**Background**

A firm that rents handling equipment to warehouses wants a low driverless robot that drives under a goods rack, lifts it and carries it to the picker. Hire units move from site to site, are run by strangers and get knocked, so repairs must be quick and cheap.

**Goals**

- Carry racks of 1,000 kg, with the centre of gravity up to 1.0 m above the floor and 100 mm off the middle.
- Lift the rack's feet at least 25 mm off the floor within 5 s.
- Turn the rack against the robot's body: a quarter turn in 4 s with a full rack.
- Reach 1.5 m/s, at 0.5 m/s², with a full rack.
- Run 8 hours on a charge at a mean draw of 240 W, on 48 V.
- Sell at about €15,000, with parts and assembly at €7,500.
- On site, with hand tools, a battery or a damaged outer cover is changed within an hour.

**Constraints**

- 1,500 robots a year.
- Racks are 1.2 m square on four corner legs, 1,050 mm apart inside, with 280 mm clear underneath. They must bear on an outline of at least 850 × 650 mm.
- Code labels on the floor, and one under the middle of each rack, must stay readable while a rack is carried.
- The robot turns on the spot within a 1.35 m circle.
- Mass up to 220 kg, for the service van's tail lift.
- Dry indoor floors with local dips and bumps of 5 mm.
- Existing chargers: floating plug, 60 × 26 mm, centred 132 mm above the floor. The robot may arrive 10 mm to one side.
- ISO 3691-4 for driverless trucks.
- The maker has its own machining, sheet-metal, welding, coating and assembly shops. It buys from foundries, forges, moulders, extruders, gear cutters, spring makers and board assemblers.

---

**A thousand kilos in 280 mm**

The body is 256 mm high with the plate down, which leaves 24 mm under the lowest rack. A 60 mm stroke brings the plate to 316 mm and the rack's feet 36 mm off the floor. With about 60 kg of lift frame and plate, the lift raises 10.4 kN.

**Turning between the legs**

Two driven wheels stand on an axle at the body's middle. With that axle 400 mm toward one end, the far end alone would sweep a radius of 975 mm, far outside the 1.35 m circle. In the middle, a body of 1,150 × 820 mm with a bowed nose and tail and round corners sweeps 1.20 m. The rack's legs lie at least 740 mm from the centre, so the body also turns under a carried rack.

**Six wheels on an uneven floor**

Four castors carry what the driven wheels don't. On one rigid frame, a driven wheel over a dip would hang between them. So the chassis is in two halves, hinged across the body 240 mm ahead of the axle, and the load itself presses the wheels down. A centred rack puts 62 % of its weight on the hinge (395/635), and 46 % of that reaches the wheels (205/445). That is 2.8 kN on the pair, added to an estimated 1.1 kN empty.

Each wheel unit also swings on its own 30 mm hinge pin. A soft spring holds the wheel down in a dip: 10.3 N/mm × 27 mm × 329/240 gives 380 N at the wheel. One spring can't serve both the empty and the laden robot, so a die spring under the arm's other end hands the rack's weight to the front half. It is preloaded to 2.0 kN (182 N/mm × 11 mm), about what a centred rack puts on it, so the robot doesn't sink under load. The wheel can drop 8.4 mm and rise 6.2 mm.

In a hard stop nearly all the rear half's weight rests on the hinge. The middle of each wheel also lies 46 mm outside the middle of its arm, so its load tilts the arm on the pin. With 3.3 kN on one wheel I estimate 370 N m in the pin, or 140 MPa.

The stop is set at 1.2 m/s². A rack 100 mm forward holds the rear half down with 9.81 kN × 0.14 m = 1,370 N m, and the stop lifts it with 1,000 kg × 1.2 × 0.95 m = 1,140 N m.

**Driving**

A laden robot of 1,190 kg needs 595 N to accelerate and about 175 N to roll. That is 35 N m at each 180 mm wheel. A 750 W servo motor with a 14:1 planetary reducer gives 32 N m continuously and 96 N m at peak, and 2.0 m/s at 3,000 rpm. The reducer's paired bearings take 6 kN radially, against an estimated 3.3 kN with a full rack and the other wheel in an 8 mm dip. The tread is polyurethane on an iron core, keyed into grooves and pockets.

**Lifting with one motor**

The middle must stay open for the cameras. A scissor with 300 mm arms, folded to 40 mm, would need 77 kN to start. Four screw jacks would fit, but four screws and their synchronising drive work against the cost aim. I use one motor, a crank, two cross shafts and four equal arms. The arms and levers are all 80 mm long and stand at right angles, so the crank rod carries little more than the load: 11.4 kN at most, near the top.

At a crank radius of 30 mm the torque peaks at 315 N m. The 250:1 reducer is rated 500 N m. The rod works 72 mm outside its mounting face, and its bearings sit a little behind that face, so I estimate 0.9 kN m of tilt against a rated 1.5 kN m. The crank stops 15 to 18° short of dead centre at the two ends, where a quarter to a third of the peak torque is left for the brake. Four 25 mm posts in self-aligning bushes keep the frame centred.

**Keeping the rack's heading**

A slewing ring with outer teeth leaves its 306 mm bore free for the upward camera. A full rack has an inertia of about 240 kg m², and a quarter turn in 4 s needs 126 N m at up to 30°/s. A 400 W motor through 25:1 and a pinion of 22 teeth on 170 gives 215 N m. No cable enters the plate.

The plate is solid 15.88 mm aluminium, 1,030 × 770 mm. Pockets would save weight, but the mass limit doesn't need them and they cost milling time.

**Cast, cut and moulded**

Both chassis halves and the lift frame are sand-cast in A356. They carry dozens of screw seats at many heights, which a weldment would need added one by one, and 1,500 a year doesn't pay for die-casting tools this size. Casting asks for 1.5° of draft, rounded roots and milled seats. Levers are forged C45, rods are plasma-cut S355, and pins are hardened 42CrMo4. Hinge brackets and lift mount are sawn from aluminium profile.

Covers are moulded. The shell, bumper, rail and both wheel arches each serve nose and tail, so five moulds make ten pieces. That suits the cost aim and a hire firm's spares shelf.

**Power, stops and cables**

Motors, reducers, castors, slewing ring, battery, drivers, controllers, scanner and cameras are bought. Two stop buttons, two bumper strips and the scanner feed a safety controller, which alone supplies the four brakes. On a trip the wheels ramp down first, while lift and plate brake at once.

Power runs mainly along the left and signals along the right, in 21 clips. Cables cross the hinge with slack, and those of the lift frame hang in loops that the lift draws up.

**Building it and opening it again**

The rear half gets its castors, shafts and hinge blocks. The front half, built aside, is lowered on, then both wheel units, and the hinge pins go in from outside. Lift drive, guides, battery and drivers follow, then the lift frame with its ring, then the covers. The top plate goes on last, so it comes off first: twelve screws and 28 kg, before the rear deck and battery.

**Check**

- Payload: missed at the worst place. With the rack's centre 100 mm off toward a rear corner I estimate 3.6 kN on that castor, and pulling away adds 0.4 kN, against a rated 3.9 kN. On a flat floor a centred rack stays well inside it. Where a twisted floor lifts one front castor, a stop puts 54 % × (6.1 + 1.8 kN) = 4.3 kN of such a rack on the other. All four castors need a higher rating, to be worked out with one lifted; it may cost height. I estimate up to 80 MPa in the cast ribs beside the lift mount; that they last isn't shown, and has to be worked out from the castings' heat treatment and the number of lifts.
- Lift: met, 36 mm, and still about 31 mm at the front feet with both die springs pressed to their stops. The crank's 153° takes 2.1 s at full speed, about 3 s with ramps.
- Quarter turn: met, with 126 of 215 N m.
- Speed and acceleration: met on a level floor, at 2.0 m/s and 35 of 96 N m. With the rack 100 mm to the rear the wheels need a friction of 0.27.
- Dips and bumps: travel met, grip missed on dust, else to be tested. With 600 kg aboard and one wheel 5 mm low, I estimate 446 N on that wheel. Full acceleration then needs a friction of 0.57, which a dusty floor won't give. Stronger wheel springs are no way out: at a friction of 0.3 they would have to put 0.57 × 446 N / 0.3 = 850 N on each wheel, and the pair would carry nine tenths of what the empty robot weighs. The controller eases off while a wheel slips; at 0.3 that still leaves (268 N − 116 N to roll) / 790 kg = 0.19 m/s². The miss stays open: the buyer must say whether that will do on dust, and hasn't yet.
- Charge: missed as the battery ages. A new one gives 1,920 Wh / 240 W = 8.0 h, with no reserve. It needs 50 Ah: 2,400 Wh × 0.8 / 240 W = 8.0 h when aged to 80 %, for some 5 kg more. That battery is about a quarter bigger, too big for the bay between castors, charging socket and deck, so its case must reach out over the castors. That shape and its cables have to be worked out, and the run is then to be tested.
- Racks, bearing outline and turning circle: met, at 256 mm high, 820 mm wide, 1,030 × 770 mm and 1.20 m.
- Labels: the view is open through plate and floor; reading is to be tested.
- Mass: met, specified at 191 kg. That is my sum of the pieces, or 196 kg with the larger battery, so it must be weighed.
- Charger: met; the socket's funnel catches the plug 13 mm to either side.
- Service: battery and screwed covers to be tested. Missed for the bumper, which is bonded to the frame and held by a rail that comes free only after top plate, deck, shell and fascia. The rail grips only the bumper's upper edge, so the lower one needs a catch on the rim in place of the bond; their grip and the hour are then to be tested.
- ISO 3691-4: missed toward the tail, else to be tested. The scanner covers the nose; toward the tail there is only the bumper. A 1.2 m rack juts 25 mm past that, and battery and charging socket leave no room for a second scanner. So racks travel nose first only, the body turning beneath them where it has to, and the safety controller holds all backing, as onto the charger, to 15 mm/s. The bumper can stop that: its strip switches after 2 of its 4 mm, and with 0.1 s to react the robot runs on for 15 × 0.1 + 15² / 2,400 = 1.6 mm. Only 0.4 mm is left for the rubber's tolerances, so switching point and reaction time must be measured before release. A turn on the spot still swings the tail where the scanner can't see; how fast it may go has to be worked out.
- Cost: not costed; parts and assembly have to be priced against the €7,500. The single lift motor, the shared moulds and the solid plate serve it.

One weakness stays open. The castors are rigid in roll among themselves, so a twisted floor can lift one; the stronger castors must bear that, and how far the rack then tilts has to be worked out. Another I limit. After a trip the plate runs on: its brake holds 290 N m, which would stop a full rack from 70°/s in about 1 s and 35°. The plate's driver is therefore capped at 30°/s, which leaves 35° × (30/70)² = 6.4° of braking, and up to 5° before the brake grips if the stop takes its full 0.6 s. The rack's corners also swing where the scanner can't see, and what guards people there has to be worked out.

The model below doesn't have the stronger castors, the larger battery and the bumper's catch yet. All three, the speed of a turn on the spot and the other points left open above must be settled before it is released.

design.py (build123d, millimetres) builds the pieces and their assembly, and ends with product, the parts list, where each made piece names the folder of its shop programs. Its other words: bodies: what moves as one, the first standing still; joins: how the copies of a body hold; joints: a tree, each at 0 in the pose drawn; stops: copies that meet at the end of a range; loops: pins that close a linkage; couples: gears, screws, belts and cables; followers: pushed along until they touch; rolls: how it runs on the floor; springs: their two ends; cables: drawn only; order: each copy with the way it comes from, and how far; show: about six seconds of the product at work; along: threaded on before the wire is fixed; carries: the load of its use; yearly: how many are made in a year; spec: the ratings, loads, sizes and flows of such a product; drives: what moves each axis; tools: tool points with their payload; unit: two parts of one bought reducer or screw; tolerances: datums, sizes and fits that matter, by piece. Part 1 of 6:

FILE: design.py
"""Latent lifting mobile robot for racks of 1000 kg. The nose points to -y, +x is its left side, the origin lies on the floor between the drive wheels."""
import functools
import math

from build123d import *


# ---- Body
LENGTH, WIDTH, HEIGHT = 1150, 820, 256
END_R, CORNER_R = 730, 120  # of the bumpers' outline, inside a spin circle of 1200; an "inset" is measured inward from it
END_CENTRE = END_R - LENGTH / 2
CLEARANCE = 25
SEAM = 5  # between the covers of the two halves
EDGE_BREAK = 0.5  # on the milled edges that a hand meets

# ---- Covers
WALL, THIN_WALL = 3.5, 3
GAP = 0.5  # between covers
STEP_LEAN = 4.5  # of the edges at which a mould's parting steps, so that its halves don't rub as they shut
GATE_RELIEF = (10, 0.8)  # length and depth of the pocket in a piece that lies against another's gate, for the gate's stub
LEDGE_DRAFT, POST_SEAT_D = 0.7, 9  # under the shell's recess, along the way of the mould's inner slide, and the flat seats left there for the posts
SHELL_GATE_X, SHELL_GATE_INSET = 100, 32.5  # on the shell's ledge, under the deck
COVER_SLOT = (4.8, 2.5)  # width and travel of the slots that let a long moulding shrink and grow on its M4 screws
BUMPER_Z, BUMPER_RIB, BUMPER_END = 26, 10, 289
BUMPER_BACK, BUMPER_WEB, BUMPER_BEAD = 5, 1.5, 3  # the inset of the skin's back, and the two webs that it hangs on
BUMPER_ROOM, STRIP_Z, STRIP_T, STRIP_GAP = 4, (34, 47), 7, 0.5  # the bumper's way to its rail; the switch strip, and how far the bumper's inner rib stands off it
SKIRT_TOP, SKIRT_END, SKIRT_DRAFT = 56, 288, 0.3
TRIM_INSET, TRIM_TOP, TRIM_END, RAIL_INSET = 11, 75, 260, 30
SHELL_INSET, SHELL_TOP, SHELL_CHAMFER, LEDGE_INSET, SHELL_DRAFT = 14, 161.5, 6, 36, 0.015
BROW_Z, BROW_X = 151, (112, 80)  # the long chamfer over the nose
CREASE_Z, CREASE, CREASE_END = 88, 3, 380
FASCIA_INSET, FASCIA_X, FASCIA_Z, FASCIA_TOP = 19, 306, SKIRT_TOP + 0.2, 122
SCOOP_Z, SCOOP_END, SCOOP_DEPTH = (75, 81, 122, 136), 358, 7
DIP_Z, DIP_X = 94, (78, 118)
WINDOW_W, WINDOW_H, WINDOW_Z, WINDOW_R = 88, 40, 132, 5
STOP_X, STOP_Z, WELL_MOUTH, WELL_FLOOR, WELL_DEPTH = 232, 90, (76, 56), (56, 48), 6
SWITCH_X, SWITCH_WELL = -STOP_X, 14  # the main switch in the tail's fascia, so deep that its knob lies behind bumper, trim and rim
FRONT_WELLS, REAR_WELLS = [(STOP_X, WELL_DEPTH)], [(STOP_X, WELL_DEPTH), (SWITCH_X, SWITCH_WELL)]
BUTTONS = [(x, z) for x in (-218, -258) for z in (76, 105)]
PORT_X, PORT_Z, PORT_D, PORT_DEPTH = 289, 95, 11, 14
DECK_INSET, DECK_TOP, REAR_DECK_TOP, DECK_FLARE = 27, SHELL_TOP + WALL, 208, (3, 6)
ARCH = [(384, 119), (396, 113), (410, 98)]  # x, radius
ARCH_OPENING = 95
HOOD = [(62, -374, 25), (211, -260, 30), (211, -142, 14), (250, -128, 20), (250, 318, 25)]  # x, y, corner radius
HOOD_TOP, HOOD_HEM, HOOD_GAP, HOOD_DRAFT = 236.5, 141, 4, 1  # raised, the hem still lies inside the rear deck and the front deck's collar
HOOD_SHOULDER, HOOD_SHELF = (300, 340), 212  # between these radii its top falls to a finger's room under the plate, whose holes and window pass over it from radius 349
COLLAR_TOP, COLLAR_LEAD = 210, 2  # a finger's room under the plate; set forward, because the front half rocks
LIGHT_X, LIGHT_INSET, LIGHT_L, LIGHT_W = 226, 56, 156, 12
LENS_FLANGE = (3, 1.5)
LIGHT_BOARD, LIGHT_SCREW_X, LIGHT_BOSS_H, BOARD_T = (186, 16), 88, 8, 1.6
LASER_Y, LASER_PLANE, LASER_TOP, LASER_D = -490, 188, 207, 76
RECESS, RECESS_DEPTH, RECESS_RAMP = [(80, -590), (76, -508), (44, -448)], 3, 9  # round the scanner; it widens, and runs out through the shell's top edge
SCREEN_Y, SCREEN, SCREEN_BODY, SCREEN_BEZEL = 395, (150, 90), (116, 72, 10), 4  # flat on the deck, a finger's room under the plate

# ---- Top plate
PLATE_W, PLATE_L, PLATE_T, PLATE_END_R, PLATE_CORNER_R, PLATE_CHAMFER = 770, 1030, 15.88, 800, 130, 1.5
PLATE_Z = HEIGHT - PLATE_T
PLATE_OPENING, PLATE_CIRCLE, PLATE_BOLTS, PLATE_CBORE = 270, 390, 12, (20, 7)
PLATE_WINDOW, PLATE_HOLES, PLATE_HOLE_D = (120, 70, 7), [(225, 280), (-225, -280)], 20

# ---- Drive wheels
WHEEL_D, WHEEL_W, WHEEL_X, TREAD = 180, 48, 380, 8
AXLE_Z = WHEEL_D / 2
CAP_D, CAP_CROWN_D, CAP_CIRCLE, CAP_SCREWS = 162, 134, 148, 12
CAP_VENT_D, CAP_VENT_CIRCLE = 3, 48
WHEEL_RIM_BORE, WHEEL_WEB, WHEEL_PAD_R = 134, 12, 43
RIM_GROOVE, RIM_GROOVE_PITCH, RIM_KEY, RIM_KEYS = (6, 2.5), 24, (10, 5), 12  # width or diameter, and depth, of what the tread is keyed into

# ---- Servo motors and reducers, to their makers' standard faces
SERVO_750 = dict(flange=80, spigot=70, circle=90, shaft=19, shaft_l=35, body=105, brake=38, encoder=22, rotor=46, key=6)
SERVO_400 = dict(flange=60, spigot=50, circle=70, shaft=14, shaft_l=30, body=82, brake=33, encoder=20, rotor=34, key=5)
SERVO_FLANGE_T, SERVO_PLUG = 8, (24, 16, 22)
REDUCER_FLANGE_T, ADAPTER_T, OUTPUT_BOLTS = 12, 17, 8
WHEEL_REDUCER = dict(flange=116, pilot=100, bolt=45, d=104, body=45, nose=58, carrier=86, output=80, circle=63, spigot=40, ratio=14)
LIFT_REDUCER = dict(flange=136, pilot=126, bolt=55, d=136, body=48, nose=36, carrier=116, output=106, circle=84, spigot=20, ratio=250)  # short and wide, for the moment of the overhung crank
TURN_REDUCER = dict(size=78, height=74, pilot=60, bolt=30, input_x=50, input_z=36, shaft=20, ratio=25)

# ---- Chassis hinge and drive arms
# The loaded half stands on the hinge and the rear castors. A full rack, its centre 1 m high and 100 forward, tips it at 2.0 m/s2; a stop takes 1.2. The drive wheels carry 33 % of the laden weight.
HINGE_Y, HINGE_D, HINGE_HEAD, HINGE_RANGE = -240, 30, 38, 2
ARM_PLATE, ARM_T, ARM_X = 31.75, 30, 319.2  # as rolled, as faced; the inner face
ARM_MID = ARM_X + ARM_T / 2
ARM_Z, ARM_TOP, ARM_HALF, ARM_EYE, ARM_NOSE_Z, ARM_NOSE_TOP, ARM_NOSE_Y, ARM_TAIL_T, ARM_TAIL_Y = 66, 128, 60, 26, 75.8, 102, 114, 15, -440
ARM_SEAT_Y, ARM_BOLTS_Y, ARM_DOWELS_Y = (-327, -399), (-342, -363, -384), (-325, -401)  # where a hinge bracket's foot lies on the front chassis
FOOT_Y, FOOT_TOP, CHEEK_Y, CHEEK_SLOPE, CHEEK_T, CHEEK_SKIM = (-436, -274), 86, (-338, -212), 48, 15, 0.5  # of a hinge bracket; its cheek stands outside the arm, and is skimmed where that bears on it
BUFFER_Y, BUFFER_Z, BUFFER_D, BUFFER_H = (-288, 89), 54, 20, 10
BLOCK_W, BLOCK_L, BLOCK_R, BLOCK_FOOT, BLOCK_BOLT, BLOCK_DOWEL = 30, 88, 28, 20, 35, 21.5
HINGE_BLOCK_X, HINGE_FLOAT = 300, 1.3  # the left hinge places the front half; the right block stands so much further in, which leaves room for a shim
HINGE_WASHER, HINGE_PLAY = (30.2, 42, 2.5), 0.7  # DIN 988, under the left circlip: bore, outside, thickness; the end play that it leaves
HINGE_SHIM = (30.2, 42, 1.2)  # DIN 988, on each side of the right block: picked at assembly, from none to 2.5 thick, so that this pin and its arm have no more end play than the left ones
BUSH_20, BUSH_30, BUSH_35 = (20, 23, 16.5, 30), (30, 34, 26, 42), (35, 39, 26, 47)  # flanged composite bushes: bore, outside, length, flange
ARM_BUSH, CHEEK_BUSH = (30, 34, 16, 42), (30, 34, CHEEK_T)  # one from each side of an arm; the cheek's has no flange
BUSH_PRESS = 0.06  # a wrapped bush is so much larger than its H7 seat
CIRCLIPS = {20: (1.2, 19, 1.3, 4, 2.6), 30: (1.5, 28.6, 1.6, 5, 3.5), 35: (1.5, 33, 1.6, 5.6, 3.9)}  # DIN 471: thickness, groove, its width, lug, back
DOWEL, DOWEL_DEPTH, DOWEL_SLIP = (8, 24), 13, 8.03
DOWEL_SLOT = 0.6  # of each pair of dowels, one goes into a round hole and one into a slot that points at it and has this travel
FIT, END_PLAY = 0.04, 0.2  # off a running shaft's diameter; along it
ARM_FLANGE_T = (ARM_BUSH[1] - ARM_BUSH[0]) / 2
CHEEK_X = ARM_X + ARM_T + ARM_FLANGE_T + END_PLAY

# ---- Wheel suspension
# Each arm swings on its hinge pin. A soft spring on its nose holds the wheel down in a dip. A preloaded pack under its tail hands the load on to the front half, and gives when its wheel stands higher than the other.
PACK_Y, PACK_TRAVEL = -420, 5
PACK_SPRING = dict(outer=40, inner=20, free=51, fitted=40, rate=182)  # ISO 10243, medium load
PACK_SCREW = dict(d=10, l=30, thread=8, thread_l=13, neck=6.25, neck_l=2.8, head=16, head_t=7, key=5)  # ISO 7379
CAP_FOOT, CAP_RELIEF, CAP_PLAY, SPRING_FLANGE_T = 24, 1, 0.5, 4  # the ring that a pack's cap stands on, and how far its rim stands clear; the room in its spring and round its screw's head
WHEEL_SPRING = dict(wire=4, outer=32, active_coils=11.5, free_length=107, fitted_length=80)
SPRING_POST_L, SPRING_POST_HOLE, SPRING_GUIDE_D, SPRING_GUIDE_FLANGE = 60, 16, 22.5, 31
RING_BUFFER = (11, 25, BUFFER_H)  # bore, outside, height; it grips the corners of its post
PACK_TOP = FOOT_TOP + SPRING_FLANGE_T + PACK_SPRING["fitted"]
SPRING_GUIDE_Z, WHEEL_SPRING_TOP = BUFFER_Z + SPRING_POST_L, ARM_NOSE_TOP + WHEEL_SPRING["fitted_length"]
ARM_RISE = math.degrees(math.atan(PACK_TRAVEL / (HINGE_Y - PACK_Y + CAP_FOOT / 2)))  # until the pack's cap meets the tail

# ---- Castors
CASTOR_D, CASTOR_W, CASTOR_TWIN, CASTOR_TRAIL = 65, 24, 35, 22
CASTOR_H, CASTOR_PLATE, CASTOR_CIRCLE, CASTOR_PILOT = 95, 100, 80, 20
FRONT_CASTORS = [(134, -445), (-134, -445)]
REAR_CASTORS = [(275, 395), (-275, 395)]
WELL_R, ROOF_Z = 66, 107

# ---- Lift
STROKE, LEVER, CRANK_R = 60, 80, 30
SHAFT_D, SHAFT_Y, SHAFT_Z, SHAFT_L = 35, (-240, 86), 90, 362
LEVER_X, HUB_D, HUB_W, EYE_D, EYE_W, LEVER_WEB, FORGE_DRAFT, FORGE_R = 150, 60, 52, 40, 22, 18, 5, 3
BELL_EYE_W = 32  # keeps the rods inboard of the links' pins
SHAFT_KEY, PINION_KEY = (10, 8, 50, 5, 3.3), (6, 6, 18, 3.5, 2.8)  # DIN 6885: width, height, length, depth in shaft, depth in hub
PIN_D, PIN_HEAD, PIN_HEAD_T, PIN_TIP = 20, 27, 4, 3
ROD_PLATE, ROD_T, ROD_W, LINK_L, CRANK_ROD_L = 15.88, 15.5, 26, 105, 152.2  # as rolled, as faced
CRANK_Y, CRANK_Z, CRANK_D, CRANK_T = 232, 122, 112, 27
CRANK_PIN_SEAT, CRANK_PIN_PRESS, CRANK_PIN_HEAD, CRANK_PIN_ROOT = (28, 24), 0.05, (31, 2.5), 0.6  # diameter and length; interference; diameter and height; the radius under the journal
MOUNT_T, MOUNT_W, MOUNT_Z, MOUNT_FOOT, MOUNT_FOOT_T, MOUNT_BOLTS = 28, 156, 42, (-81, 48), 15, ((-70, 38), 68)
MOUNT_WAIST, MOUNT_SCOOP = (-59, 10), 139  # the foot is thinner under the reducer: from where, and how thick; its thick end is scooped out to this diameter, for the reducer to slide in
GUIDE_D, GUIDE_X, GUIDE_Y, TOWER_Z, TOWER_D, TOWER_BORE, TOWER_SEAT = 25, 222, 100, 108, 54, 41, 10
GUIDE_BUSH = dict(d=40, l=59, pilot=8, flange=62, flange_t=8, circle=51)
GUIDE_LINER = dict(bore=25.08, d=33, l=40, crown=0.5)  # its crowned back rocks in the bush, and follows the post as frame and chassis bend
POST_D, POST_THREAD, POST_SOCKET = GUIDE_D - 0.01, (8, 20), GUIDE_D + 0.2  # each post finds its place in its socket before its screw clamps it
REST_D, REST_HOLE, REST_T = 38, GUIDE_D + 1, 6  # rubber at both ends of the stroke, which gives the 1.3 that the crank needs to pass its dead centres
GUIDE_SOCKET, SPOT_FACE, STOP_WASHER = 30, (18, 1.5), (REST_D, 3.42)
FRAME_Z, FRAME_TOP, FRAME_SEAT, FRAME_RIB_Z, LUG_R = 195, 205, 207, 172, 20
FRAME = [(50, -292), (62, -205), (205, -190), (205, -130), (243, -122), (243, 122), (205, 130), (205, 190), (60, 196)]
CAMERA_WELL, WELL_TOP, WELL_COVER_D, WELL_COVER_T = (160, 200, 12), HOOD_TOP - WALL, 296, 2.28
FUNNEL_RIM, FUNNEL_HOLE, FUNNEL_T = (200, 240, 30), 5, 2.5
FUNNEL = [(152, 192, WELL_TOP + FUNNEL_T), (151, 191, 226), (102, 76, 126)]  # width, length and height of its inside, down to the floor that the rack camera stands on
FUNNEL_R, FUNNEL_PORT = 8, (11.5, (20, 51))  # the hole for the camera's M8 plug, which also airs it and is too small for a finger
LIFT_ANGLE = math.degrees(math.asin(STROKE / 2 / LEVER))  # of the arms below level, with the plate down
LEVER_REACH = LEVER * math.cos(math.radians(LIFT_ANGLE))
LUG_Y = (SHAFT_Y[1] - SHAFT_Y[0]) / 2
LUG_Z = SHAFT_Z - STROKE / 2 + math.sqrt(LINK_L**2 - (LUG_Y - SHAFT_Y[1] - LEVER_REACH) ** 2)
FLANGE_T = (BUSH_20[1] - BUSH_20[0]) / 2
ROD_PITCH = ROD_T + FLANGE_T + END_PLAY  # the room that a bushed rod takes on its pin
PIN_GRIP, LEVER_PIN_GRIP = EYE_W + ROD_PITCH + END_PLAY, BELL_EYE_W + 2 * ROD_PITCH + END_PLAY
LINK_X = LEVER_X + EYE_W / 2 + END_PLAY + FLANGE_T  # inner faces
LUG_X = LINK_X + ROD_PITCH
CRANK_ROD_X = LEVER_X - BELL_EYE_W / 2 - ROD_PITCH
CRANK_X = CRANK_ROD_X - END_PLAY - CRANK_T
MOUNT_X = CRANK_X - LIFT_REDUCER["nose"]
SHAFT_BLOCK_X = LEVER_X - HUB_W / 2 - END_PLAY - (BUSH_35[1] - BUSH_35[0]) / 2 - BLOCK_W / 2
BUSH_Z = TOWER_Z - GUIDE_BUSH["pilot"]
REST_Z, POST_Z = BUSH_Z + GUIDE_BUSH["l"] + REST_T, BUSH_Z - STROKE - REST_T
GUIDE_L = REST_Z + GUIDE_SOCKET - POST_Z

# ---- Plate rotation
MODULE, RING_TEETH, PINION_TEETH, BACKLASH = 2.5, 170, 22, 0.1
PINION_Y = -MODULE * (RING_TEETH + PINION_TEETH) / 2
RING_BORE, RING_RACE, RING_CIRCLE, RING_SPIGOT, RING_INNER_H, RING_Z, RING_TOP, TEETH_TOP = 306, 362, 330, 412, 29, 212, 242, 231
PINION_Z, TURN_SEAT_Z, HOME_AT = 210, 193, (-197, 0)
PINION_W = TEETH_TOP - PINION_Z

# ---- Cast chassis
# Ribs, rim and bosses meet the floor in a fillet; the corners in which they meet each other are left sharp
FLOOR_T, RIM_T, RIB_T, RIM_INSET, RIM_TOP, BOSS_Z, BAY_Z, BRIDGE_Z, CAST_DRAFT = 6, 7, 6, 16, 51, 53, 72, ROOF_Z, 1.5
FLOOR_Z, ROOT_R, PAD_Z, BEAD_INSET = CLEARANCE + FLOOR_T, 3, 36, RIM_INSET + RIM_T + 1.2
BLOCK_Z = SHAFT_Z - BLOCK_R
MAIN_EDGE = [(352, -303), (352, -65), (236, -65), (236, 65), (352, 65), (352, 102), (420, 102), (420, 600)]
FRONT_EDGE = [(358, -309), (358, -102), (420, -102), (420, -600)]
FLOOR_WINDOW = 90
# Under a rack each drive arm leans, and the tail of its motor dips. The rim is low beneath it, and the seat behind it is milled back to the end of its shaft block
MOTOR_RIM_Z, SEAT_RELIEF = 36, (40, 10, 8)  # the relief's length, width and depth
RIM_FLUTE = (16, 3.5)  # diameter and depth: thins the rim where an arch's boss runs into it
POST_L, ARM_POST_L = 105, 30
DECK_BOSS_Z = REAR_DECK_TOP - 5 - POST_L
TRAY_T = 4.76  # of the sheets that are tapped for M4
BATTERY, BATTERY_Y, BATTERY_Z, BATTERY_EARS, BATTERY_EAR_T = (380, 176, 160), 418, 36, (204, 76), 5


def both(points):
    """The points and their mirror images on the right side."""
    return [(side * x, *rest) for x, *rest in points for side in (1, -1)]


def rearward(points):
    return [(-x, -y, *rest) for x, y, *rest in points]


def grid(centre, dx, dy):
    return [(centre[0] + i * dx / 2, centre[1] + j * dy / 2) for i in (1, -1) for j in (1, -1)]


def circle(d, count, start=0, centre=(0, 0)):
    angles = [math.radians(start + 360 * k / count) for k in range(count)]
    return [(centre[0] + d / 2 * math.cos(a), centre[1] + d / 2 * math.sin(a)) for a in angles]


def heading(a, b):
    return math.degrees(math.atan2(b[1] - a[1], b[0] - a[0]))


def nose_y(x, inset):
    return END_CENTRE - math.sqrt((END_R - inset) ** 2 - x**2)


def nose_angle(x, inset):
    return math.degrees(math.asin(x / (END_R - inset)))


def meet(a, ra, b, rb):
    """The upper of the two points that lie ra from a and rb from b."""
    d = math.dist(a, b)
    turn = math.atan2(b[1] - a[1], b[0] - a[0]) - math.acos((ra**2 + d**2 - rb**2) / (2 * ra * d))
    return a[0] + ra * math.cos(turn), a[1] + ra * math.sin(turn)


# ---- Pivots of the lift with the plate down, as y and z
ARM_PINS = [(y + LEVER_REACH, SHAFT_Z - STROKE / 2) for y in SHAFT_Y]
LEVER_PINS = [(y + STROKE / 2, SHAFT_Z + LEVER_REACH) for y in SHAFT_Y]
LUG_PINS = [(-LUG_Y, LUG_Z), (LUG_Y, LUG_Z)]
CRANK_PIN = meet((CRANK_Y, CRANK_Z), CRANK_R, LEVER_PINS[1], CRANK_ROD_L)

# ---- Electrical units: place, and pitch of their screws
WHEEL_DRIVER_AT, WHEEL_DRIVER, WHEEL_DRIVER_PITCH = (0, -347), (200, 48, 40), (216, 24)
CONTROLLER_AT, CONTROLLER, CONTROLLER_PITCH = (256, -392), (90, 110, 44), (60, 126)
SAFETY_AT, SAFETY, SAFETY_PITCH = (-249, -207), (48, 104, 30), 118
RESISTOR_AT, RESISTOR, RESISTOR_PITCH = (250, -207), (44, 84, 24), 98
SPEAKER_AT, SPEAKER, SPEAKER_PITCH = (0, -492), (54, 54, 34), 70
BOARD_AT, BOARD, BOARD_PITCH, BOARD_POST_L = (-260, -386), (96, 120), (86, 110), 10
AXIS_DRIVERS_AT, AXIS_DRIVER, AXIS_DRIVER_PITCH = [(-284, 226), (-336, 226)], (40, 130, 48), 146
TRAY_AT, TRAY, TRAY_PITCH = (274, 224), (170, 180), (154, 164)
CONTACTORS_AT, CONTACTOR_PITCH = [(281, 246), (281, 172), (334, 168)], 54  # two for the drives, one for charging
CONVERTER_AT, CONVERTER, CONVERTER_PITCH = (218, 240), (56, 96, 32), 110
FUSE_AT, FUSE, FUSE_PITCH = (333, 259), (52, 80, 28), 94
PRECHARGE_AT, PRECHARGE, PRECHARGE_PITCH = (276, 298), (30, 20, 18), 44
CAMERA, CAMERA_PITCH, BRIDGE = (60, 60, 34), 76, (148, 96)
DEPTH_CAMERA_Y, DEPTH_CAMERA, DEPTH_CAMERA_PITCH = -537, (76, 22, 34), 90
LASER_BODY, LASER_PITCH = 62, (76, 44)
SENSOR_D, SENSOR_HOLE, SENSOR_L = 12, 12.3, 40
LIMIT_X, LIMIT_FOOT, LIMIT_T, LIMIT_SLOT = -108, 30, 2.28, 4
LIMIT_LEAD = 1.5  # each switch trips so far before its end of the stroke, as the edge of a link pin's tip reaches its axis; its slot sets it
LIMIT_Z = [SHAFT_Z + k * (STROKE / 2 - LIMIT_LEAD + PIN_D / 2 - 1) for k in (-1, 1)]
SOCKET_Y, SOCKET, SOCKET_PITCH, SOCKET_FOOT = 520, (90, 42, 30), 108, 26
SOCKET_MOUTH, SOCKET_THROAT, SOCKET_FUNNEL = (86, 38), (62, 28), 15  # leads in the charger's floating 60 x 26 plug from 13 aside
UNIT_FOOT, PLUG_H, MOTOR_PLUG = 3, 8, (24, 24, 14)


def sockets(names, xs, ys):
    """Named places, row by row."""
    return dict(zip(names.split(), [(x, y) for y in ys for x in xs]))


WHEEL_DRIVER_PLUGS, WHEEL_MOTOR_PLUGS = sockets("resistor plus safety can_out left_encoder minus can_in right_encoder", (54, 18, -18, -54), (11, -11)), both([(84, 0)])
AXIS_DRIVER_PLUGS, AXIS_MOTOR_PLUG = sockets("switches can_in stop_in can_out minus_out stop_out plus_out minus_in encoder plus_in", (10, -10), range(-55, 26, 20)), (0, 49)
CONTROLLER_PLUGS = sockets("rack_camera floor_camera wheel_driver screen board safety speaker scanner depth_camera", (-30, -6), range(42, -43, -21))
SAFETY_PLUGS = sockets("coil_1 coil_2 lift_driver rear_stop rear_bumper front_bumper scanner front_stop controller supply wheel_driver reset release", (11, -11), range(42, -43, -14))
FUSE_PLUGS = {**sockets("drives converter charge feed", (-13,), range(-27, 28, 18)), **sockets("wheel_minus lift_minus converter_minus charge_minus battery_minus", (13,), range(-30, 31, 15))}
CONVERTER_PLUGS, PRECHARGE_PLUGS, CONTACTOR_STUDS = [(0, 34), (0, -34)], [(7, 0), (-7, 0)], [(0, 11), (0, -11)]
CONTACTOR_H, COIL_PLUG = 62, (-12, 0)
BATTERY_PLUGS = [(BATTERY[0] / 2 + 14, -40), (BATTERY[0] / 2 + 14, 40), (-BATTERY[0] / 2 - 14, -40)]  # power, charging control, CAN
BATTERY_PLUG_Z, CAMERA_PLUG, LASER_PLUG = BATTERY[2] - 26, (20, CAMERA[1] / 2 + 6, 18), (0, LASER_BODY / 2 + 7, 20)
DEPTH_CAMERA_PLUG, SOCKET_PLUG = (DEPTH_CAMERA[0] / 2 + 2, 3, 26), (-15, -SOCKET[1] / 2 - 6, 13)
BOARD_PLUGS = dict(supply=(-20, 49), controller=(20, 49), safety=(-39, 22), right_light=(-39, -22), left_light=(39, -22), **{f"button_{k + 1}": (27 - 18 * k, -50) for k in range(4)})
BOARD_PLUG_H, POWER_PLUG_H, LIGHT_PLUG = 7, 11, (0, LIGHT_BOARD[1] / 2, BOARD_T + 2.5)
STRIP_LEAD, STRIP_HOLE = (RIM_INSET - WIDTH / 2, -334, 41), 6

# ---- Nylon P-clips for the harness: the body that each is on, the bundle's x and y, its seat's height, the way to its screw, and its bore
MAIN, FRONT, FRAME_BODY, ARMS = "main chassis", "front chassis", "lift frame", ("left arm", "right arm")
CLIP_D, SMALL_CLIP_D, CLIP_W, CLIP_T, CLIP_LEG = 16, 8, 10, 1.2, 8
CLIP_POST_Z, FRAME_CLIP_Z = BOSS_Z + POST_L, 180
CLIPS = {
    "left rear": (MAIN, 276, 86, CLIP_POST_Z, 0, CLIP_D), "left middle": (MAIN, 272, -128, ROOF_Z, 0, CLIP_D), "left front": (MAIN, 258, -280, ROOF_Z, 0, CLIP_D),
    "right rear": (MAIN, -276, 86, CLIP_POST_Z, 180, CLIP_D), "right middle": (MAIN, -272, -128, ROOF_Z, 180, CLIP_D), "right front": (MAIN, -258, -280, ROOF_Z, 180, CLIP_D),
    "left motor 1": (MAIN, 199, -270, ROOF_Z, 0, CLIP_D), "left motor 2": (MAIN, 199, -180, ROOF_Z, 0, CLIP_D),
    "right motor 1": (MAIN, -199, -270, ROOF_Z, 180, CLIP_D), "right motor 2": (MAIN, -199, -180, ROOF_Z, 180, CLIP_D),
    "tail left": (MAIN, 150, 320, BAY_Z, 270, CLIP_D), "tail right": (MAIN, -120, 320, BAY_Z, 270, CLIP_D),
    "nose left": (FRONT, 55, -408, ROOF_Z, 90, CLIP_D), "nose right": (FRONT, -55, -408, ROOF_Z, 90, CLIP_D),
    "loop foot": (MAIN, -193, 55, ROOF_Z, 90, CLIP_D), "loop head": (FRAME_BODY, -120, -140, FRAME_CLIP_Z, 0, CLIP_D),
    "cameras 1": (MAIN, 54, -100, ROOF_Z, 0, SMALL_CLIP_D), "cameras 2": (MAIN, 54, -190, ROOF_Z, 0, SMALL_CLIP_D), "cameras 3": (MAIN, 130, -306, ROOF_Z, 90, SMALL_CLIP_D),
    "limits": (MAIN, -78, -100, ROOF_Z, 0, SMALL_CLIP_D), "rack camera": (FRAME_BODY, 44, 110, FRAME_CLIP_Z, 90, SMALL_CLIP_D),
}


def clip_screws(body, seat):
    return [circle(d + 2 * CLIP_LEG, 1, way, (x, y))[0] for on, x, y, z, way, d in CLIPS.values() if (on, z) == (body, seat)]


# ---- Hole patterns, as x and y
FLANK_POSTS, NOSE_POSTS = both([(366, -170), (366, -350)]), both([(70, -520)])  # of the shell; those at the nose stand lower, under the recess
SHELL_POSTS = FLANK_POSTS + NOSE_POSTS
DECK_POSTS = both([(175, -360)])
ARM_POSTS = both([(CHEEK_X + CHEEK_T / 2, HINGE_Y)])  # on the hinge brackets
REAR_DECK_POSTS = both([(304, 116), (338, 338)])
RAIL_SCREWS = both([(374, -315), (356, -433), (100, -531)])
ARCH_SCREWS = [(381, -135), (381, -255)]
GUIDES = both([(GUIDE_X, -GUIDE_Y), (GUIDE_X, GUIDE_Y)])
GUIDE_SCREWS = [p for g in GUIDES for p in circle(GUIDE_BUSH["circle"], 4, 45, g)]
SHAFT_BLOCKS = both([(SHAFT_BLOCK_X, y) for y in SHAFT_Y])
HINGE_BLOCKS = [(HINGE_BLOCK_X, HINGE_Y), (HINGE_FLOAT - HINGE_BLOCK_X, HINGE_Y)]
BLOCK_SCREWS = [(x, y + k * BLOCK_BOLT) for x, y in SHAFT_BLOCKS + HINGE_BLOCKS for k in (1, -1)]
SEAT_RELIEFS = both([(SHAFT_BLOCK_X, SHAFT_Y[1] - BLOCK_L / 2)])
BLOCK_DOWEL_PAIR = [(BLOCK_DOWEL, 0), (-BLOCK_DOWEL, 0)]
BLOCK_DOWELS = [(x, y + k * BLOCK_DOWEL) for x, y in SHAFT_BLOCKS + HINGE_BLOCKS for k in (1, -1)]
MOUNT_SCREWS = [(MOUNT_X + x, CRANK_Y + k * MOUNT_BOLTS[1]) for x in MOUNT_BOLTS[0] for k in (1, -1)]
MOUNT_DOWELS = [(MOUNT_X + MOUNT_T / 2, CRANK_Y + k * MOUNT_BOLTS[1]) for k in (-1, 1)]
ARM_SCREWS = both([(ARM_MID, y) for y in ARM_BOLTS_Y])
ARM_DOWEL_PAIRS = [[(x, y) for y in ARM_DOWELS_Y] for x in (ARM_MID, -ARM_MID)]
ARM_DOWELS = sum(ARM_DOWEL_PAIRS, [])
BUFFERS = both([(ARM_MID, y) for y in BUFFER_Y])
FOOT_BUFFERS, SPRING_POSTS, PACKS = BUFFERS[:2], BUFFERS[2:], both([(ARM_MID, PACK_Y)])
BATTERY_SCREWS = grid((0, BATTERY_Y), 2 * BATTERY_EARS[0], 2 * BATTERY_EARS[1])
BRIDGE_SCREWS = grid((0, 0), 130, 70)
LASER_PLATE_SCREWS = grid((0, FRONT_CASTORS[0][1]), 160, 26)
LASER_SCREWS = grid((0, LASER_Y), *LASER_PITCH)
LIMIT_SCREWS = [(LIMIT_X + 19, ARM_PINS[0][0] + k * 16) for k in (1, -1)]
SOCKET_SCREWS = both([(SOCKET_PITCH / 2, SOCKET_Y + 13)])
TRAY_SCREWS = grid(TRAY_AT, *TRAY_PITCH)
AXIS_DRIVER_SCREWS = [(x, y + k * AXIS_DRIVER_PITCH / 2) for x, y in AXIS_DRIVERS_AT for k in (1, -1)]
FRONT_UNIT_SCREWS = grid(WHEEL_DRIVER_AT, *WHEEL_DRIVER_PITCH) + grid(CONTROLLER_AT, *CONTROLLER_PITCH) + circle(SPEAKER_PITCH, 2, 0, SPEAKER_AT)
WING_UNIT_SCREWS = circle(SAFETY_PITCH, 2, 90, SAFETY_AT) + circle(RESISTOR_PITCH, 2, 90, RESISTOR_AT)
TRAY_UNIT_SCREWS = (circle(CONVERTER_PITCH, 2, 90, CONVERTER_AT) + circle(FUSE_PITCH, 2, 90, FUSE_AT) + circle(PRECHARGE_PITCH, 2, 0, PRECHARGE_AT)
                    + [p for at in CONTACTORS_AT for p in circle(CONTACTOR_PITCH, 2, 90, at)])
DEPTH_CAMERA_SCREWS = circle(DEPTH_CAMERA_PITCH, 2, 0, (0, DEPTH_CAMERA_Y))
CLIP_POSTS, FRAME_CLIP_SCREWS = clip_screws(MAIN, CLIP_POST_Z), clip_screws(FRAME_BODY, FRAME_CLIP_Z)
BOARD_SCREWS = grid(BOARD_AT, *BOARD_PITCH)
HOOD_SCREWS = both([(190, -165), (190, 165), (36, -284)])
WELL_SCREWS = [(CAMERA_WELL[0] / 2 + 9, 0), (0, CAMERA_WELL[1] / 2 + 9), (-CAMERA_WELL[0] / 2 - 9, 0), (0, -CAMERA_WELL[1] / 2 - 9)]
TURN_SCREWS = grid((0, PINION_Y), 2 * TURN_REDUCER["bolt"], 2 * TURN_REDUCER["bolt"])
RING_SCREWS = circle(RING_CIRCLE, PLATE_BOLTS, 15)
PLATE_SCREWS = circle(PLATE_CIRCLE, PLATE_BOLTS)
SCREEN_SCREWS = grid((0, SCREEN_Y), SCREEN[0] - 14, SCREEN[1] - 14)
ARM_REDUCER_SCREWS, MOUNT_REDUCER_SCREWS = [grid((0, 0), 2 * size["bolt"], 2 * size["bolt"]) for size in (WHEEL_REDUCER, LIFT_REDUCER)]
WHEEL_SCREWS, LIFT_OUTPUT_SCREWS = [circle(size["circle"], OUTPUT_BOLTS, 22.5) for size in (WHEEL_REDUCER, LIFT_REDUCER)]
CRANK_SCREWS, CRANK_DOWEL = LIFT_OUTPUT_SCREWS[1:-1], (-LIFT_REDUCER["circle"] / 2, 0)  # the pin takes the place of two screws
PORT_Y = nose_y(PORT_X, FASCIA_INSET) + PORT_DEPTH  # the face on which the fascia is screwed
PORT_LUG = (16, 14, 104, 86)  # width, depth, top, foot of its milled face


def castor_screws(castors):
    return [p for at in castors for p in circle(CASTOR_CIRCLE, 4, 45, at)]


# ---- Bosses of the castings: top diameter, height, thread, its depth, places
END_BOSSES = FLANK_POSTS + RAIL_SCREWS
MAIN_BOSSES = [
    (26, BLOCK_Z, 10, 22, BLOCK_SCREWS),
    (13, BOSS_Z, 4, 10, rearward(END_BOSSES) + SOCKET_SCREWS + WING_UNIT_SCREWS + CLIP_POSTS),
    (12, BOSS_Z, 4, 10, rearward(both(ARCH_SCREWS))),  # slimmer, as they run into the rim
    (13, BOSS_Z - RECESS_DEPTH, 4, 10, rearward(NOSE_POSTS)),
    (22, BUFFER_Z, 6, 17, BUFFERS),
    (13, BOSS_Z, 6, 17, BATTERY_SCREWS),  # far from the risers, so slim enough to freeze with the floor
    (13, BAY_Z, 4, 10, TRAY_SCREWS + AXIS_DRIVER_SCREWS + clip_screws(MAIN, BAY_Z)),
    (13, DECK_BOSS_Z, 4, 10, REAR_DECK_POSTS),
    (10, ROOF_Z, 4, 10, clip_screws(MAIN, ROOF_Z)),  # tall, so their draft thickens their feet
    (13, ROOF_Z, 4, 10, BRIDGE_SCREWS),
    (11, TOWER_Z, 5, 12, GUIDE_SCREWS),
]
FRONT_BOSSES = [
    (13, BOSS_Z, 4, 10, END_BOSSES + both(ARCH_SCREWS) + DECK_POSTS + FRONT_UNIT_SCREWS),
    (13, BOSS_Z - RECESS_DEPTH, 4, 10, NOSE_POSTS),
    (13, ROOF_Z, 4, 10, clip_screws(FRONT, ROOF_Z)),
    (11, BOSS_Z, 3, 8, BOARD_SCREWS),
]
DOWEL_BOSS_D, PAD_D = 16, 13
# ---- Ribs of the left side: from, to, top, and the thickness of those that are thicker
SPINE_X, SPINE_TOP, HINGE_RIB_TOP, BEAM_X, CROSS_BEAM_Y, FRONT_WALL_Y = 66, 68, 59, (MOUNT_X + MOUNT_FOOT[0] - 10, MOUNT_X + MOUNT_FOOT[1] + 3), -294, -317
MOUNT_RIB = ((0, 142), (SHAFT_BLOCK_X + 6, 142), 60, 10)
MAIN_RIBS = [
    ((SPINE_X, -165), (SPINE_X, 10), 104, 8), ((SPINE_X, -165), (SPINE_X, -222), (103, 67), 7.5), ((SPINE_X, 10), (SPINE_X, 68), (103, 67), 7.5), ((SPINE_X, -291), (SPINE_X, 138), SPINE_TOP, 14),
    ((SHAFT_BLOCK_X, -291), (SHAFT_BLOCK_X, -205), 57, 12), ((0, -205), (SHAFT_BLOCK_X, -205), 56, 8),
    ((0, CROSS_BEAM_Y), (240, CROSS_BEAM_Y), 95, 8), ((240, CROSS_BEAM_Y), (HINGE_BLOCK_X, CROSS_BEAM_Y), (94, 58), 7.5), ((HINGE_BLOCK_X, -286), (HINGE_BLOCK_X, -86), HINGE_RIB_TOP, 20),
    ((0, -82), (202, -82), 95), ((0, -118), (202, -118), 95), ((243, -88), (HINGE_BLOCK_X, -88), 58, 12), ((243, -114), (HINGE_BLOCK_X, -114), 58, 12),
    ((0, 54), (220, 54), 57, 10), ((0, 86), (200, 86), 56, 8), ((SHAFT_BLOCK_X, 52), (SHAFT_BLOCK_X, 140), 54, 12), MOUNT_RIB,
    ((GUIDE_X, 126), (GUIDE_X, 345), 68), ((270, 73), (270, 326), 68), ((GUIDE_X, 311), (386, 311), 48), ((PORT_X - 2, 462), (PORT_X, 472), 103), ((PORT_X + 3, 480), (PORT_X + 4, 484), 49, 12),
]
# The crank rod's thrust bends the chassis between the lift mount and the rear left shaft block. One beam takes it, which is also that block's seat: its top is one face, without a step or groove.
THRUST_BEAM = [(88, 38, 10), (123, 38, 10), (123, 110, 60), (131, 138, 60), (131, 200, 200), (121, 320, 4), (BEAM_X[1], 320, 4), (BEAM_X[1], 150, 25), (88, 124, 25)]  # x, y, corner radius
TAIL_RIB = ((-GUIDE_X, 319.5), (GUIDE_X, 319.5), 70, 14)
TAIL_WEBS = [((x, y), (x, TAIL_RIB[0][1]), 66, 9) for x, y in clip_screws(MAIN, BAY_Z) + TRAY_SCREWS[2:3]]  # join the bosses next to it, so that no thin wedge of sand stands between
THRUST_RIBS = [((BEAM_X[0], 86), (BEAM_X[0], 316), 60, 12), TAIL_RIB, ((SHAFT_BLOCK_X, -205), (SHAFT_BLOCK_X, -82), 52, 9)]  # beside and behind the lift mount, and on to the front shaft's block
MOUNT_CORNERS = [(x, y) for x in (BEAM_X[0] + THRUST_RIBS[0][3] / 2, BEAM_X[1]) for y in (MOUNT_RIB[0][1] + MOUNT_RIB[3] / 2, TAIL_RIB[0][1] - TAIL_RIB[3] / 2)]  # of the bay in which the lift mount stands
FRONT_RIBS = [
    ((0, FRONT_WALL_Y), (240, FRONT_WALL_Y), 85, 7), ((240, FRONT_WALL_Y), (ARM_MID - 10, FRONT_WALL_Y), (84, 60), 6.5), ((134, FRONT_WALL_Y - 2), (134, -376), 66, 8),
    ((0, -392), (92, -392), 90), ((0, -445), (66, -445), 80), ((ARM_MID, -372), (198, -420), 51.5, 13), ((ARM_MID, -400), (ARM_MID, -464), 48), ((PORT_X, -478), (PORT_X + 1, -483), 49, 18),
]

# ---- ISO metric threads: pitch, clearance hole
THREADS = {3: (0.5, 3.4), 4: (0.7, 4.5), 5: (0.8, 5.5), 6: (1, 6.6), 8: (1.25, 9), 10: (1.5, 11)}
UP, DOWN, BEHIND = (Align.CENTER, Align.CENTER, Align.MIN), (Align.CENTER, Align.CENTER, Align.MAX), (Align.CENTER, Align.MAX, Align.CENTER)


# ======== Features that many pieces share

def at_height(points, z):
    return Locations(*[(x, y, z) for x, y in points])


def bore(d, depth):
    """A hole down from each of the current places."""
    Cylinder(d / 2, depth, align=DOWN, mode=Mode.SUBTRACT)


def tap_drill_depth(d, depth):
    return depth + 3 * THREADS[d][0]


def plug(d, depth):
    """What a drill takes out, down from z = 0."""
    return Solid.make_cylinder(d / 2, depth, Plane.XY.offset(-depth))


def tapped_plug(d, depth):
    return plug(d, depth) + plug(d - THREADS[d][0], tap_drill_depth(d, depth))


def tapped(d, depth):
    """A blind tapped hole down from each of the current places."""
    add(tapped_plug(d, depth), mode=Mode.SUBTRACT)


def dowel_slot(places):
    return strip(*circle(DOWEL_SLOT, 2, heading(*places), places[1]), DOWEL_SLIP)


def dowel_sockets(places):
    """A round hole for the first dowel and a slot for the second, with their lead-ins, down from z = 0."""
    with BuildSketch() as mouths:
        with Locations(places[0]):
            Circle(DOWEL_SLIP / 2)
        add(dowel_slot(places))
    with BuildPart() as holes:
        extrude(mouths.sketch, DOWEL_DEPTH, dir=(0, 0, -1))
        extrude(level(mouths.sketch, -0.5), 0.5, dir=(0, 0, 1), taper=-45)
    return holes.solids()


def pattern(shape, points, z=0):
    return [Pos(x, y, z) * shape for x, y in points]


def countersunk(d, depth, wider=0):
    """The hole for an ISO 10642 screw."""
    bore(THREADS[d][1] + wider, depth)
    Cone(0, 1.15 * d, 1.15 * d, align=DOWN, mode=Mode.SUBTRACT)


def boss(d, base, top, draft=CAST_DRAFT, grow=0):
    """A drafted boss, d across at its top, which may lie above or below its base, and grown on past it."""
    slope, height = math.tan(math.radians(draft)), abs(top - base)
    return Solid.make_cone(d / 2 + slope * height, d / 2 - slope * grow, height + grow, Plane((0, 0, base), x_dir=(1, 0, 0), z_dir=(0, 0, top - base)))


def leaning(height):
    """How far a step of this height leans."""
    return height * math.tan(math.radians(STEP_LEAN))


def level(sketch, z):
    return Plane.XY.offset(z) * sketch


def face_up(face):
    return face if face.normal_at().Z > 0 else -face


def outline(points):
    clockwise = sum(a[0] * b[1] - a[1] * b[0] for a, b in zip(points, [*points[1:], points[0]])) < 0
    with BuildSketch() as shape:
        with BuildLine():
            Polyline(*(points[::-1] if clockwise else points), close=True)
        make_face()
    return shape.sketch.face()


def symmetric(half):
    return outline([(x, y) for x, y, *_ in half] + [(-x, y) for x, y, *_ in reversed(half)])


def strip(a, b, width):
    """A round-ended strip from a to b."""
    with BuildSketch() as shape:
        with Locations(((a[0] + b[0]) / 2, (a[1] + b[1]) / 2)):
            SlotCenterToCenter(math.dist(a, b), width, rotation=math.degrees(math.atan2(b[1] - a[1], b[0] - a[0])))
    return shape.sketch


def rounded(w, h, r, at=(0, 0)):
    with BuildSketch() as shape:
        with Locations(at):
            RectangleRounded(w, h, r)
    return shape.sketch


def bowed(w, l, end_r, corner_r):
    """Straight sides, bowed ends and round corners."""
    with BuildSketch() as shape:
        Rectangle(w, l + 2)
        for end in (1, -1):
            with Locations((0, end * (end_r - l / 2))):
                Circle(end_r, mode=Mode.INTERSECT)
        fillet(shape.vertices(), corner_r)
    return shape.sketch


@functools.cache
def plan(inset):
    return bowed(WIDTH - 2 * inset, LENGTH - 2 * inset, END_R - inset, CORNER_R - inset)


def inset_of(point):
    return plan(0).wire().distance_to((point.X, point.Y, 0))


def stacked(rows):
    """The solid through the body's outline at rows of inset and height."""
    return Solid.make_loft([level(plan(inset), z).wire() for inset, z in rows], ruled=True)


def across(x):
    """The plane at x whose own x and y are the robot's y and z."""
    return Plane.YZ.offset(x)


def facing(y):
    """The plane at y that faces forward, with the robot's x and z."""
    return Plane.XZ.offset(-y)


def on_nose(x, z, inset):
    """The plane that touches the nose's bow and faces out."""
    a = math.radians(nose_angle(x, inset))
    return Plane((x, nose_y(x, inset), z), x_dir=(math.cos(a), math.sin(a), 0), z_dir=(math.sin(a), -math.cos(a), 0))

def bow(points, half_angle=36):
    """A section of insets and heights, turned about the centre of the nose's bow."""
    section = across(0) * outline([(inset - LENGTH / 2, z) for inset, z in points])
    axis = Axis((0, END_CENTRE, 0), (0, 0, 1))
    return Solid.revolve(section.rotate(axis, -half_angle), 2 * half_angle, axis)


def block(x, y, z):
    return Solid.make_box(x[1] - x[0], y[1] - y[0], z[1] - z[0], Plane((x[0], y[0], z[0])))


def round_the_nose(section, end):
    """A section of insets and heights, drawn along the outline from y = -end on one side to the other."""
    edges = (plan(0).face() & block((-WIDTH, WIDTH), (-LENGTH, -end), (-1, 1))).edges()
    path = Wire([e for e in edges if e.center().Y < -end - 1])
    start = path.position_at(0)
    inward = -math.copysign(1, start.X)
    return Solid.sweep(Plane(start, x_dir=(inward, 0, 0), z_dir=(0, -inward, 0)) * section, path)


# ======== Covers

def arch_face(r):
    """An arc over the axle and its two leaning legs, as y and z."""
    (knee, height), low = circle(2 * r, 1, STEP_LEAN, (0, AXLE_Z))[0], SKIRT_TOP - 16
    foot = knee + leaning(height - low)
    with BuildSketch() as shape:
        with BuildLine():
            ThreePointArc((-knee, height), (0, AXLE_Z + r), (knee, height))
            Polyline((knee, height), (foot, low), (-foot, low), (-knee, height))
        make_face()
    return shape.sketch


def arch_cone(rows):
    return Solid.make_loft([(across(x) * arch_face(r)).wire() for x, r in rows], ruled=True)


def scoop_face(inset):
    ramp = (SCOOP_END, nose_y(SCOOP_END, inset - SCOOP_DEPTH))
    corner = (FASCIA_X - 4, nose_y(FASCIA_X - 4, inset))
    with BuildSketch() as shape:
        with BuildLine():
            ThreePointArc((-corner[0], corner[1]), (0, nose_y(0, inset)), corner)
            Polyline(corner, ramp, (ramp[0], -LENGTH), (-ramp[0], -LENGTH), (-ramp[0], ramp[1]), (-corner[0], corner[1]))
        make_face()
    return shape.sketch


def dip_face(grow):
    slope = (DIP_X[1] - DIP_X[0]) / (FASCIA_TOP - DIP_Z)
    x = DIP_X[0] - 6 + grow * (math.hypot(1, slope) - slope)
    return symmetric([(x, DIP_Z - grow), (x + slope * (SHELL_TOP - DIP_Z + grow), SHELL_TOP)])


def shell_inset(z):
    return SHELL_INSET - SHELL_DRAFT * (SHELL_TOP - SHELL_CHAMFER - z)


def nose_recess(top):
    """What the recess takes out of a face at this height."""
    with BuildSketch() as floor:
        add(symmetric(RECESS))
        fillet(floor.vertices(), 12)
    with BuildPart() as recess:
        extrude(level(floor.sketch, top - RECESS_DEPTH), 1.5 * RECESS_DEPTH, dir=(0, 0, 1), taper=-math.degrees(math.atan2(RECESS_RAMP, RECESS_DEPTH)))
    return recess.part


@functools.cache
def shell_skin(under):
    """The front half of the orange skin as a solid, or what lies so far under it."""
    low, knee, top, corner = 30 + under, SHELL_TOP - SHELL_CHAMFER - 0.41 * under, SHELL_TOP - under, 0.41 * under
    brow_slope = (SHELL_TOP - BROW_Z) / (DECK_INSET - SHELL_INSET)
    brow_z = BROW_Z - under * math.hypot(1, brow_slope)
    with BuildPart() as brow:
        add(bow([(SHELL_INSET - 5, brow_z - 5 * brow_slope), (SHELL_INSET + 25, brow_z + 25 * brow_slope), (SHELL_INSET - 5, brow_z + 25 * brow_slope)]))
        run = (BROW_X[0] - BROW_X[1]) / (SHELL_TOP - BROW_Z)
        extrude(facing(-LENGTH / 2) * symmetric([(BROW_X[0] + 15 * run, BROW_Z - 15 - under), (BROW_X[1] - 20 * run, SHELL_TOP + 20 - under)]), -80, mode=Mode.SUBTRACT)
    with BuildPart() as scoop:
        insets = (FASCIA_INSET - SCOOP_DEPTH - 1, FASCIA_INSET, FASCIA_INSET, FASCIA_INSET - SCOOP_DEPTH + 0.5)
        loft([level(scoop_face(inset + under), z + shift * under) for inset, z, shift in zip(insets, SCOOP_Z, (-0.5, -0.5, 0.25, 0.25))], ruled=True)
        root = nose_y(0, FASCIA_INSET) + 2
        loft([facing(root + y) * dip_face(0.6 * y - 1.17 * under) for y in (24, -20)], ruled=True, mode=Mode.SUBTRACT)
    with BuildPart() as skin:
        add(stacked([(shell_inset(low) + under, low), (shell_inset(knee) + under, knee), (SHELL_INSET + SHELL_CHAMFER + corner, top)]))
        split(bisect_by=facing(-20 + under))
        for side in (1, -1):  # the lower part of each flank swells toward the wheel
            flank = lambda z, out: (side * (WIDTH / 2 - shell_inset(z) - under + out), z)
            loft([facing(y) * outline([flank(low, out), flank(CREASE_Z - 8, out), flank(CREASE_Z + 2, out - CREASE - 0.5), flank(CREASE_Z + 2, -9), flank(low, -9)])
                  for y, out in ((-CREASE_END, -0.5), (-80, CREASE))], ruled=True)
        add(brow.part, mode=Mode.SUBTRACT)
        add(scoop.part, mode=Mode.SUBTRACT)
        seat = Axis((0, NOSE_POSTS[0][1] - POST_SEAT_D / 2 + 1, top - RECESS_DEPTH), (1, 0, 0))
        add(nose_recess(top).rotate(seat, LEDGE_DRAFT if under else 0), mode=Mode.SUBTRACT)
    return skin.part


def coved(solid, points, radius=WALL / 2):
    """With the creases next to these points rounded, on both sides."""
    with BuildPart() as part:
        add(solid)
        fillet([part.edges().sort_by_distance(point)[0] for point in both(points)], radius)
    return part.part


def shell_outside():
    """The root of the scoop's sill is rounded"""
    return coved(shell_skin(0), [tuple(on_nose(x, SCOOP_Z[1], FASCIA_INSET).origin) for x in (0, FASCIA_X + 20)], 1)


def shell_inside():
    """The room in the shell, rounded under the chamfer and the brow, and behind the dip and the sill."""
    inset, knee, top = SHELL_INSET + WALL, SHELL_TOP - SHELL_CHAMFER - WALL / 2, SHELL_TOP - WALL
    behind = lambda x, z, more=0: tuple(on_nose(x, z, inset + more).origin)
    upper = [(WIDTH / 2 - inset, -TRIM_END, knee), (WIDTH / 2 - inset - SHELL_CHAMFER, -TRIM_END, top), behind(LIGHT_X, BROW_Z), behind(LIGHT_X, top, DECK_INSET - inset)]
    lower = [behind(0, DIP_Z + 2 * WALL), behind(sum(DIP_X) / 2, FASCIA_TOP - 2 * WALL), behind(FASCIA_X + 20, SCOOP_Z[0]), behind(SCOOP_END - 14, SCOOP_Z[0] + WALL)]
    room = coved(coved(shell_skin(WALL), upper), lower)
    return coved(room, [behind(0, knee), behind(0, top - RECESS_DEPTH, 1)], 0.8)  # the chamfer under the recess is too narrow for more


def fascia_face(grow, low):
    return symmetric([(FASCIA_X + 2 * grow, low), (FASCIA_X + 2 * grow, FASCIA_TOP + grow), (DIP_X[1] - grow / 3, FASCIA_TOP + grow), (DIP_X[0] - grow / 3, DIP_Z + grow)])


def on_shell_posts(z):
    return [Pos(*at, z - RECESS_DEPTH * (at in NOSE_POSTS)) for at in SHELL_POSTS]


def under_hem():
    """All that lies under the shell's hem, which steps up from the skirt over the trim."""
    low, high, step = SKIRT_TOP + GAP, TRIM_TOP + GAP, GAP - TRIM_END
    with BuildPart() as room:
        extrude(across(-WIDTH) * outline([(0, 0), (0, low), (step, low), (step - leaning(high - low), high), (-LENGTH, high), (-LENGTH, 0)]), 2 * WIDTH)
    return room.part


def make_shell():
    """The orange band round one end; the tail takes the same moulding, with the charging socket behind its window"""
    with BuildSketch() as opening:
        add(plan(LEDGE_INSET))
        for x, y in SHELL_POSTS:
            add(strip((x, y), (x * 1.1, y), 14) if abs(x) > FASCIA_X else strip((x, y), (x, y - 40), 18), mode=Mode.SUBTRACT)
    with BuildPart() as shell:
        add(shell_outside())
        add(shell_inside(), mode=Mode.SUBTRACT)
        extrude(level(opening.sketch, SHELL_TOP + 1), -WALL - RECESS_DEPTH - 2, mode=Mode.SUBTRACT)
        add(under_hem(), mode=Mode.SUBTRACT)
        split(bisect_by=facing(-90))
        arch = arch_cone([(ARCH[0][0] - 30, ARCH[0][1] + GAP), *((x, r + GAP + 0.2) for x, r in ARCH)])
        add([arch, arch.mirror(Plane.YZ)], mode=Mode.SUBTRACT)
        extrude(facing(-LENGTH / 2) * fascia_face(0, SKIRT_TOP), -130, mode=Mode.SUBTRACT)
        extrude(facing(-LENGTH / 2) * rounded(WINDOW_W, WINDOW_H, WINDOW_R, (0, WINDOW_Z)), -24, mode=Mode.SUBTRACT)
        with at_height(NOSE_POSTS, SHELL_TOP - RECESS_DEPTH - WALL):
            Cylinder(POST_SEAT_D / 2, WALL / 2, align=UP)
        with Locations(*on_shell_posts(SHELL_TOP)):
            countersunk(4, WALL + 1)
    return shell.part


def window_band(outer, inner):
    return bow([(shell_inset(z) + depth, z) for z, depth in ((DIP_Z, outer), (DIP_Z, inner), (SHELL_TOP, inner), (SHELL_TOP, outer))], 8)


def make_nose_window():
    """A tinted pane, bonded in from behind by the ears at its ends."""
    front = facing(-LENGTH / 2)
    with BuildPart() as ears:
        extrude(front * rounded(WINDOW_W + 14, WINDOW_H - 2 * WINDOW_R, 3, (0, WINDOW_Z)), -30)
        extrude(front * rounded(WINDOW_W - 8, WINDOW_H, 1, (0, WINDOW_Z)), -30, mode=Mode.SUBTRACT)
        add(window_band(WALL + 0.05, WALL + 2), mode=Mode.INTERSECT)
    with BuildPart() as window:
        extrude(front * rounded(WINDOW_W - GAP, WINDOW_H - GAP, WINDOW_R, (0, WINDOW_Z)), -30)
        add(window_band(0.8, WALL + 0.3), mode=Mode.INTERSECT)
        add(ears.part)
    return window.part


def well_floor(x, depth):
    return on_nose(x, STOP_Z, FASCIA_INSET).offset(-depth)


def fascia_well(x, depth, grow):
    """The recess of a stop button or the main switch, or what lies so far behind it."""
    over = 0.25
    walls = [2 * grow * math.hypot(1, (m - f) / 2 / depth) for m, f in zip(WELL_MOUTH, WELL_FLOOR)]
    wide = [m + over * (m - f) + wall for m, f, wall in zip(WELL_MOUTH, WELL_FLOOR, walls)]
    narrow = [f - (m - f) * grow / depth + wall for m, f, wall in zip(WELL_MOUTH, WELL_FLOOR, walls)]
    with BuildPart() as well:
        for at, size in ((-over * depth, wide), (depth + grow, narrow)):
            with BuildSketch(well_floor(x, at)):
                SlotOverall(*size)
        loft(ruled=True)
        fillet(well.faces().sort_by(Axis(well_floor(x, 0).location))[0].edges(), THIN_WALL / 2 + grow)
    return well.part


def fascia_solid(wells, under):
    """All that lies behind the fascia's face, from so far under it."""
    with BuildPart() as solid:
        add(bow([(FASCIA_INSET + under, 30), (120, 30), (120, 150), (FASCIA_INSET + under, 150)], 30))
        add([fascia_well(x, depth, under) for x, depth in wells], mode=Mode.SUBTRACT)
        with Locations(*[facing(PORT_Y - THIN_WALL + under).location * Pos(x, z) for x, z in both([(PORT_X, PORT_Z)])]):
            Cone(PORT_D / 2 - 0.4 + under * 0.8, PORT_D / 2 + 0.4 + under * 0.8, 22, align=UP, mode=Mode.SUBTRACT)
    return solid.part


def fascia_moulding(wells):
    with BuildPart() as room:
        add(fascia_solid(wells, THIN_WALL))
        back = room.faces().filter_by(GeomType.CYLINDER).sort_by(SortBy.AREA)[-1]
        fillet([edge for mouth in back.inner_wires() for edge in mouth.edges()], THIN_WALL / 2)
    with BuildPart() as fascia:
        add(fascia_solid(wells, 0) & bow([(0, 40), (60, 40), (60, 140), (0, 140)], 29))
        add(room.part, mode=Mode.SUBTRACT)
        extrude(facing(-LENGTH / 2) * fascia_face(-GAP, FASCIA_Z), -140, mode=Mode.INTERSECT)
        with BuildSketch(facing(PORT_Y - THIN_WALL)):
            with Locations(*both([(PORT_X, PORT_Z)])):
                SlotCenterToCenter(COVER_SLOT[1], COVER_SLOT[0])
        extrude(amount=-THIN_WALL, mode=Mode.SUBTRACT)
    return fascia.part


STOP_HOLE = (22.5, well_floor(STOP_X, WELL_DEPTH - 1))  # the standard holes for 22 and 16 mm panel devices: diameter, and the plane 1 mm before it
FRONT_PANEL = [STOP_HOLE, *((16.27, on_nose(x, z, FASCIA_INSET).offset(1)) for x, z in BUTTONS)]
REAR_PANEL = [STOP_HOLE, (22.5, well_floor(SWITCH_X, SWITCH_WELL - 1))]


def make_fascia(wells, holes):
    with BuildPart() as fascia:
        add(fascia_moulding(wells))
        for d, plane in holes:
            with Locations(plane):
                bore(d, THIN_WALL + 2)
    return fascia.part


def make_front_fascia():
    return make_fascia(FRONT_WELLS, FRONT_PANEL)


def make_rear_fascia():
    return make_fascia(REAR_WELLS, REAR_PANEL)
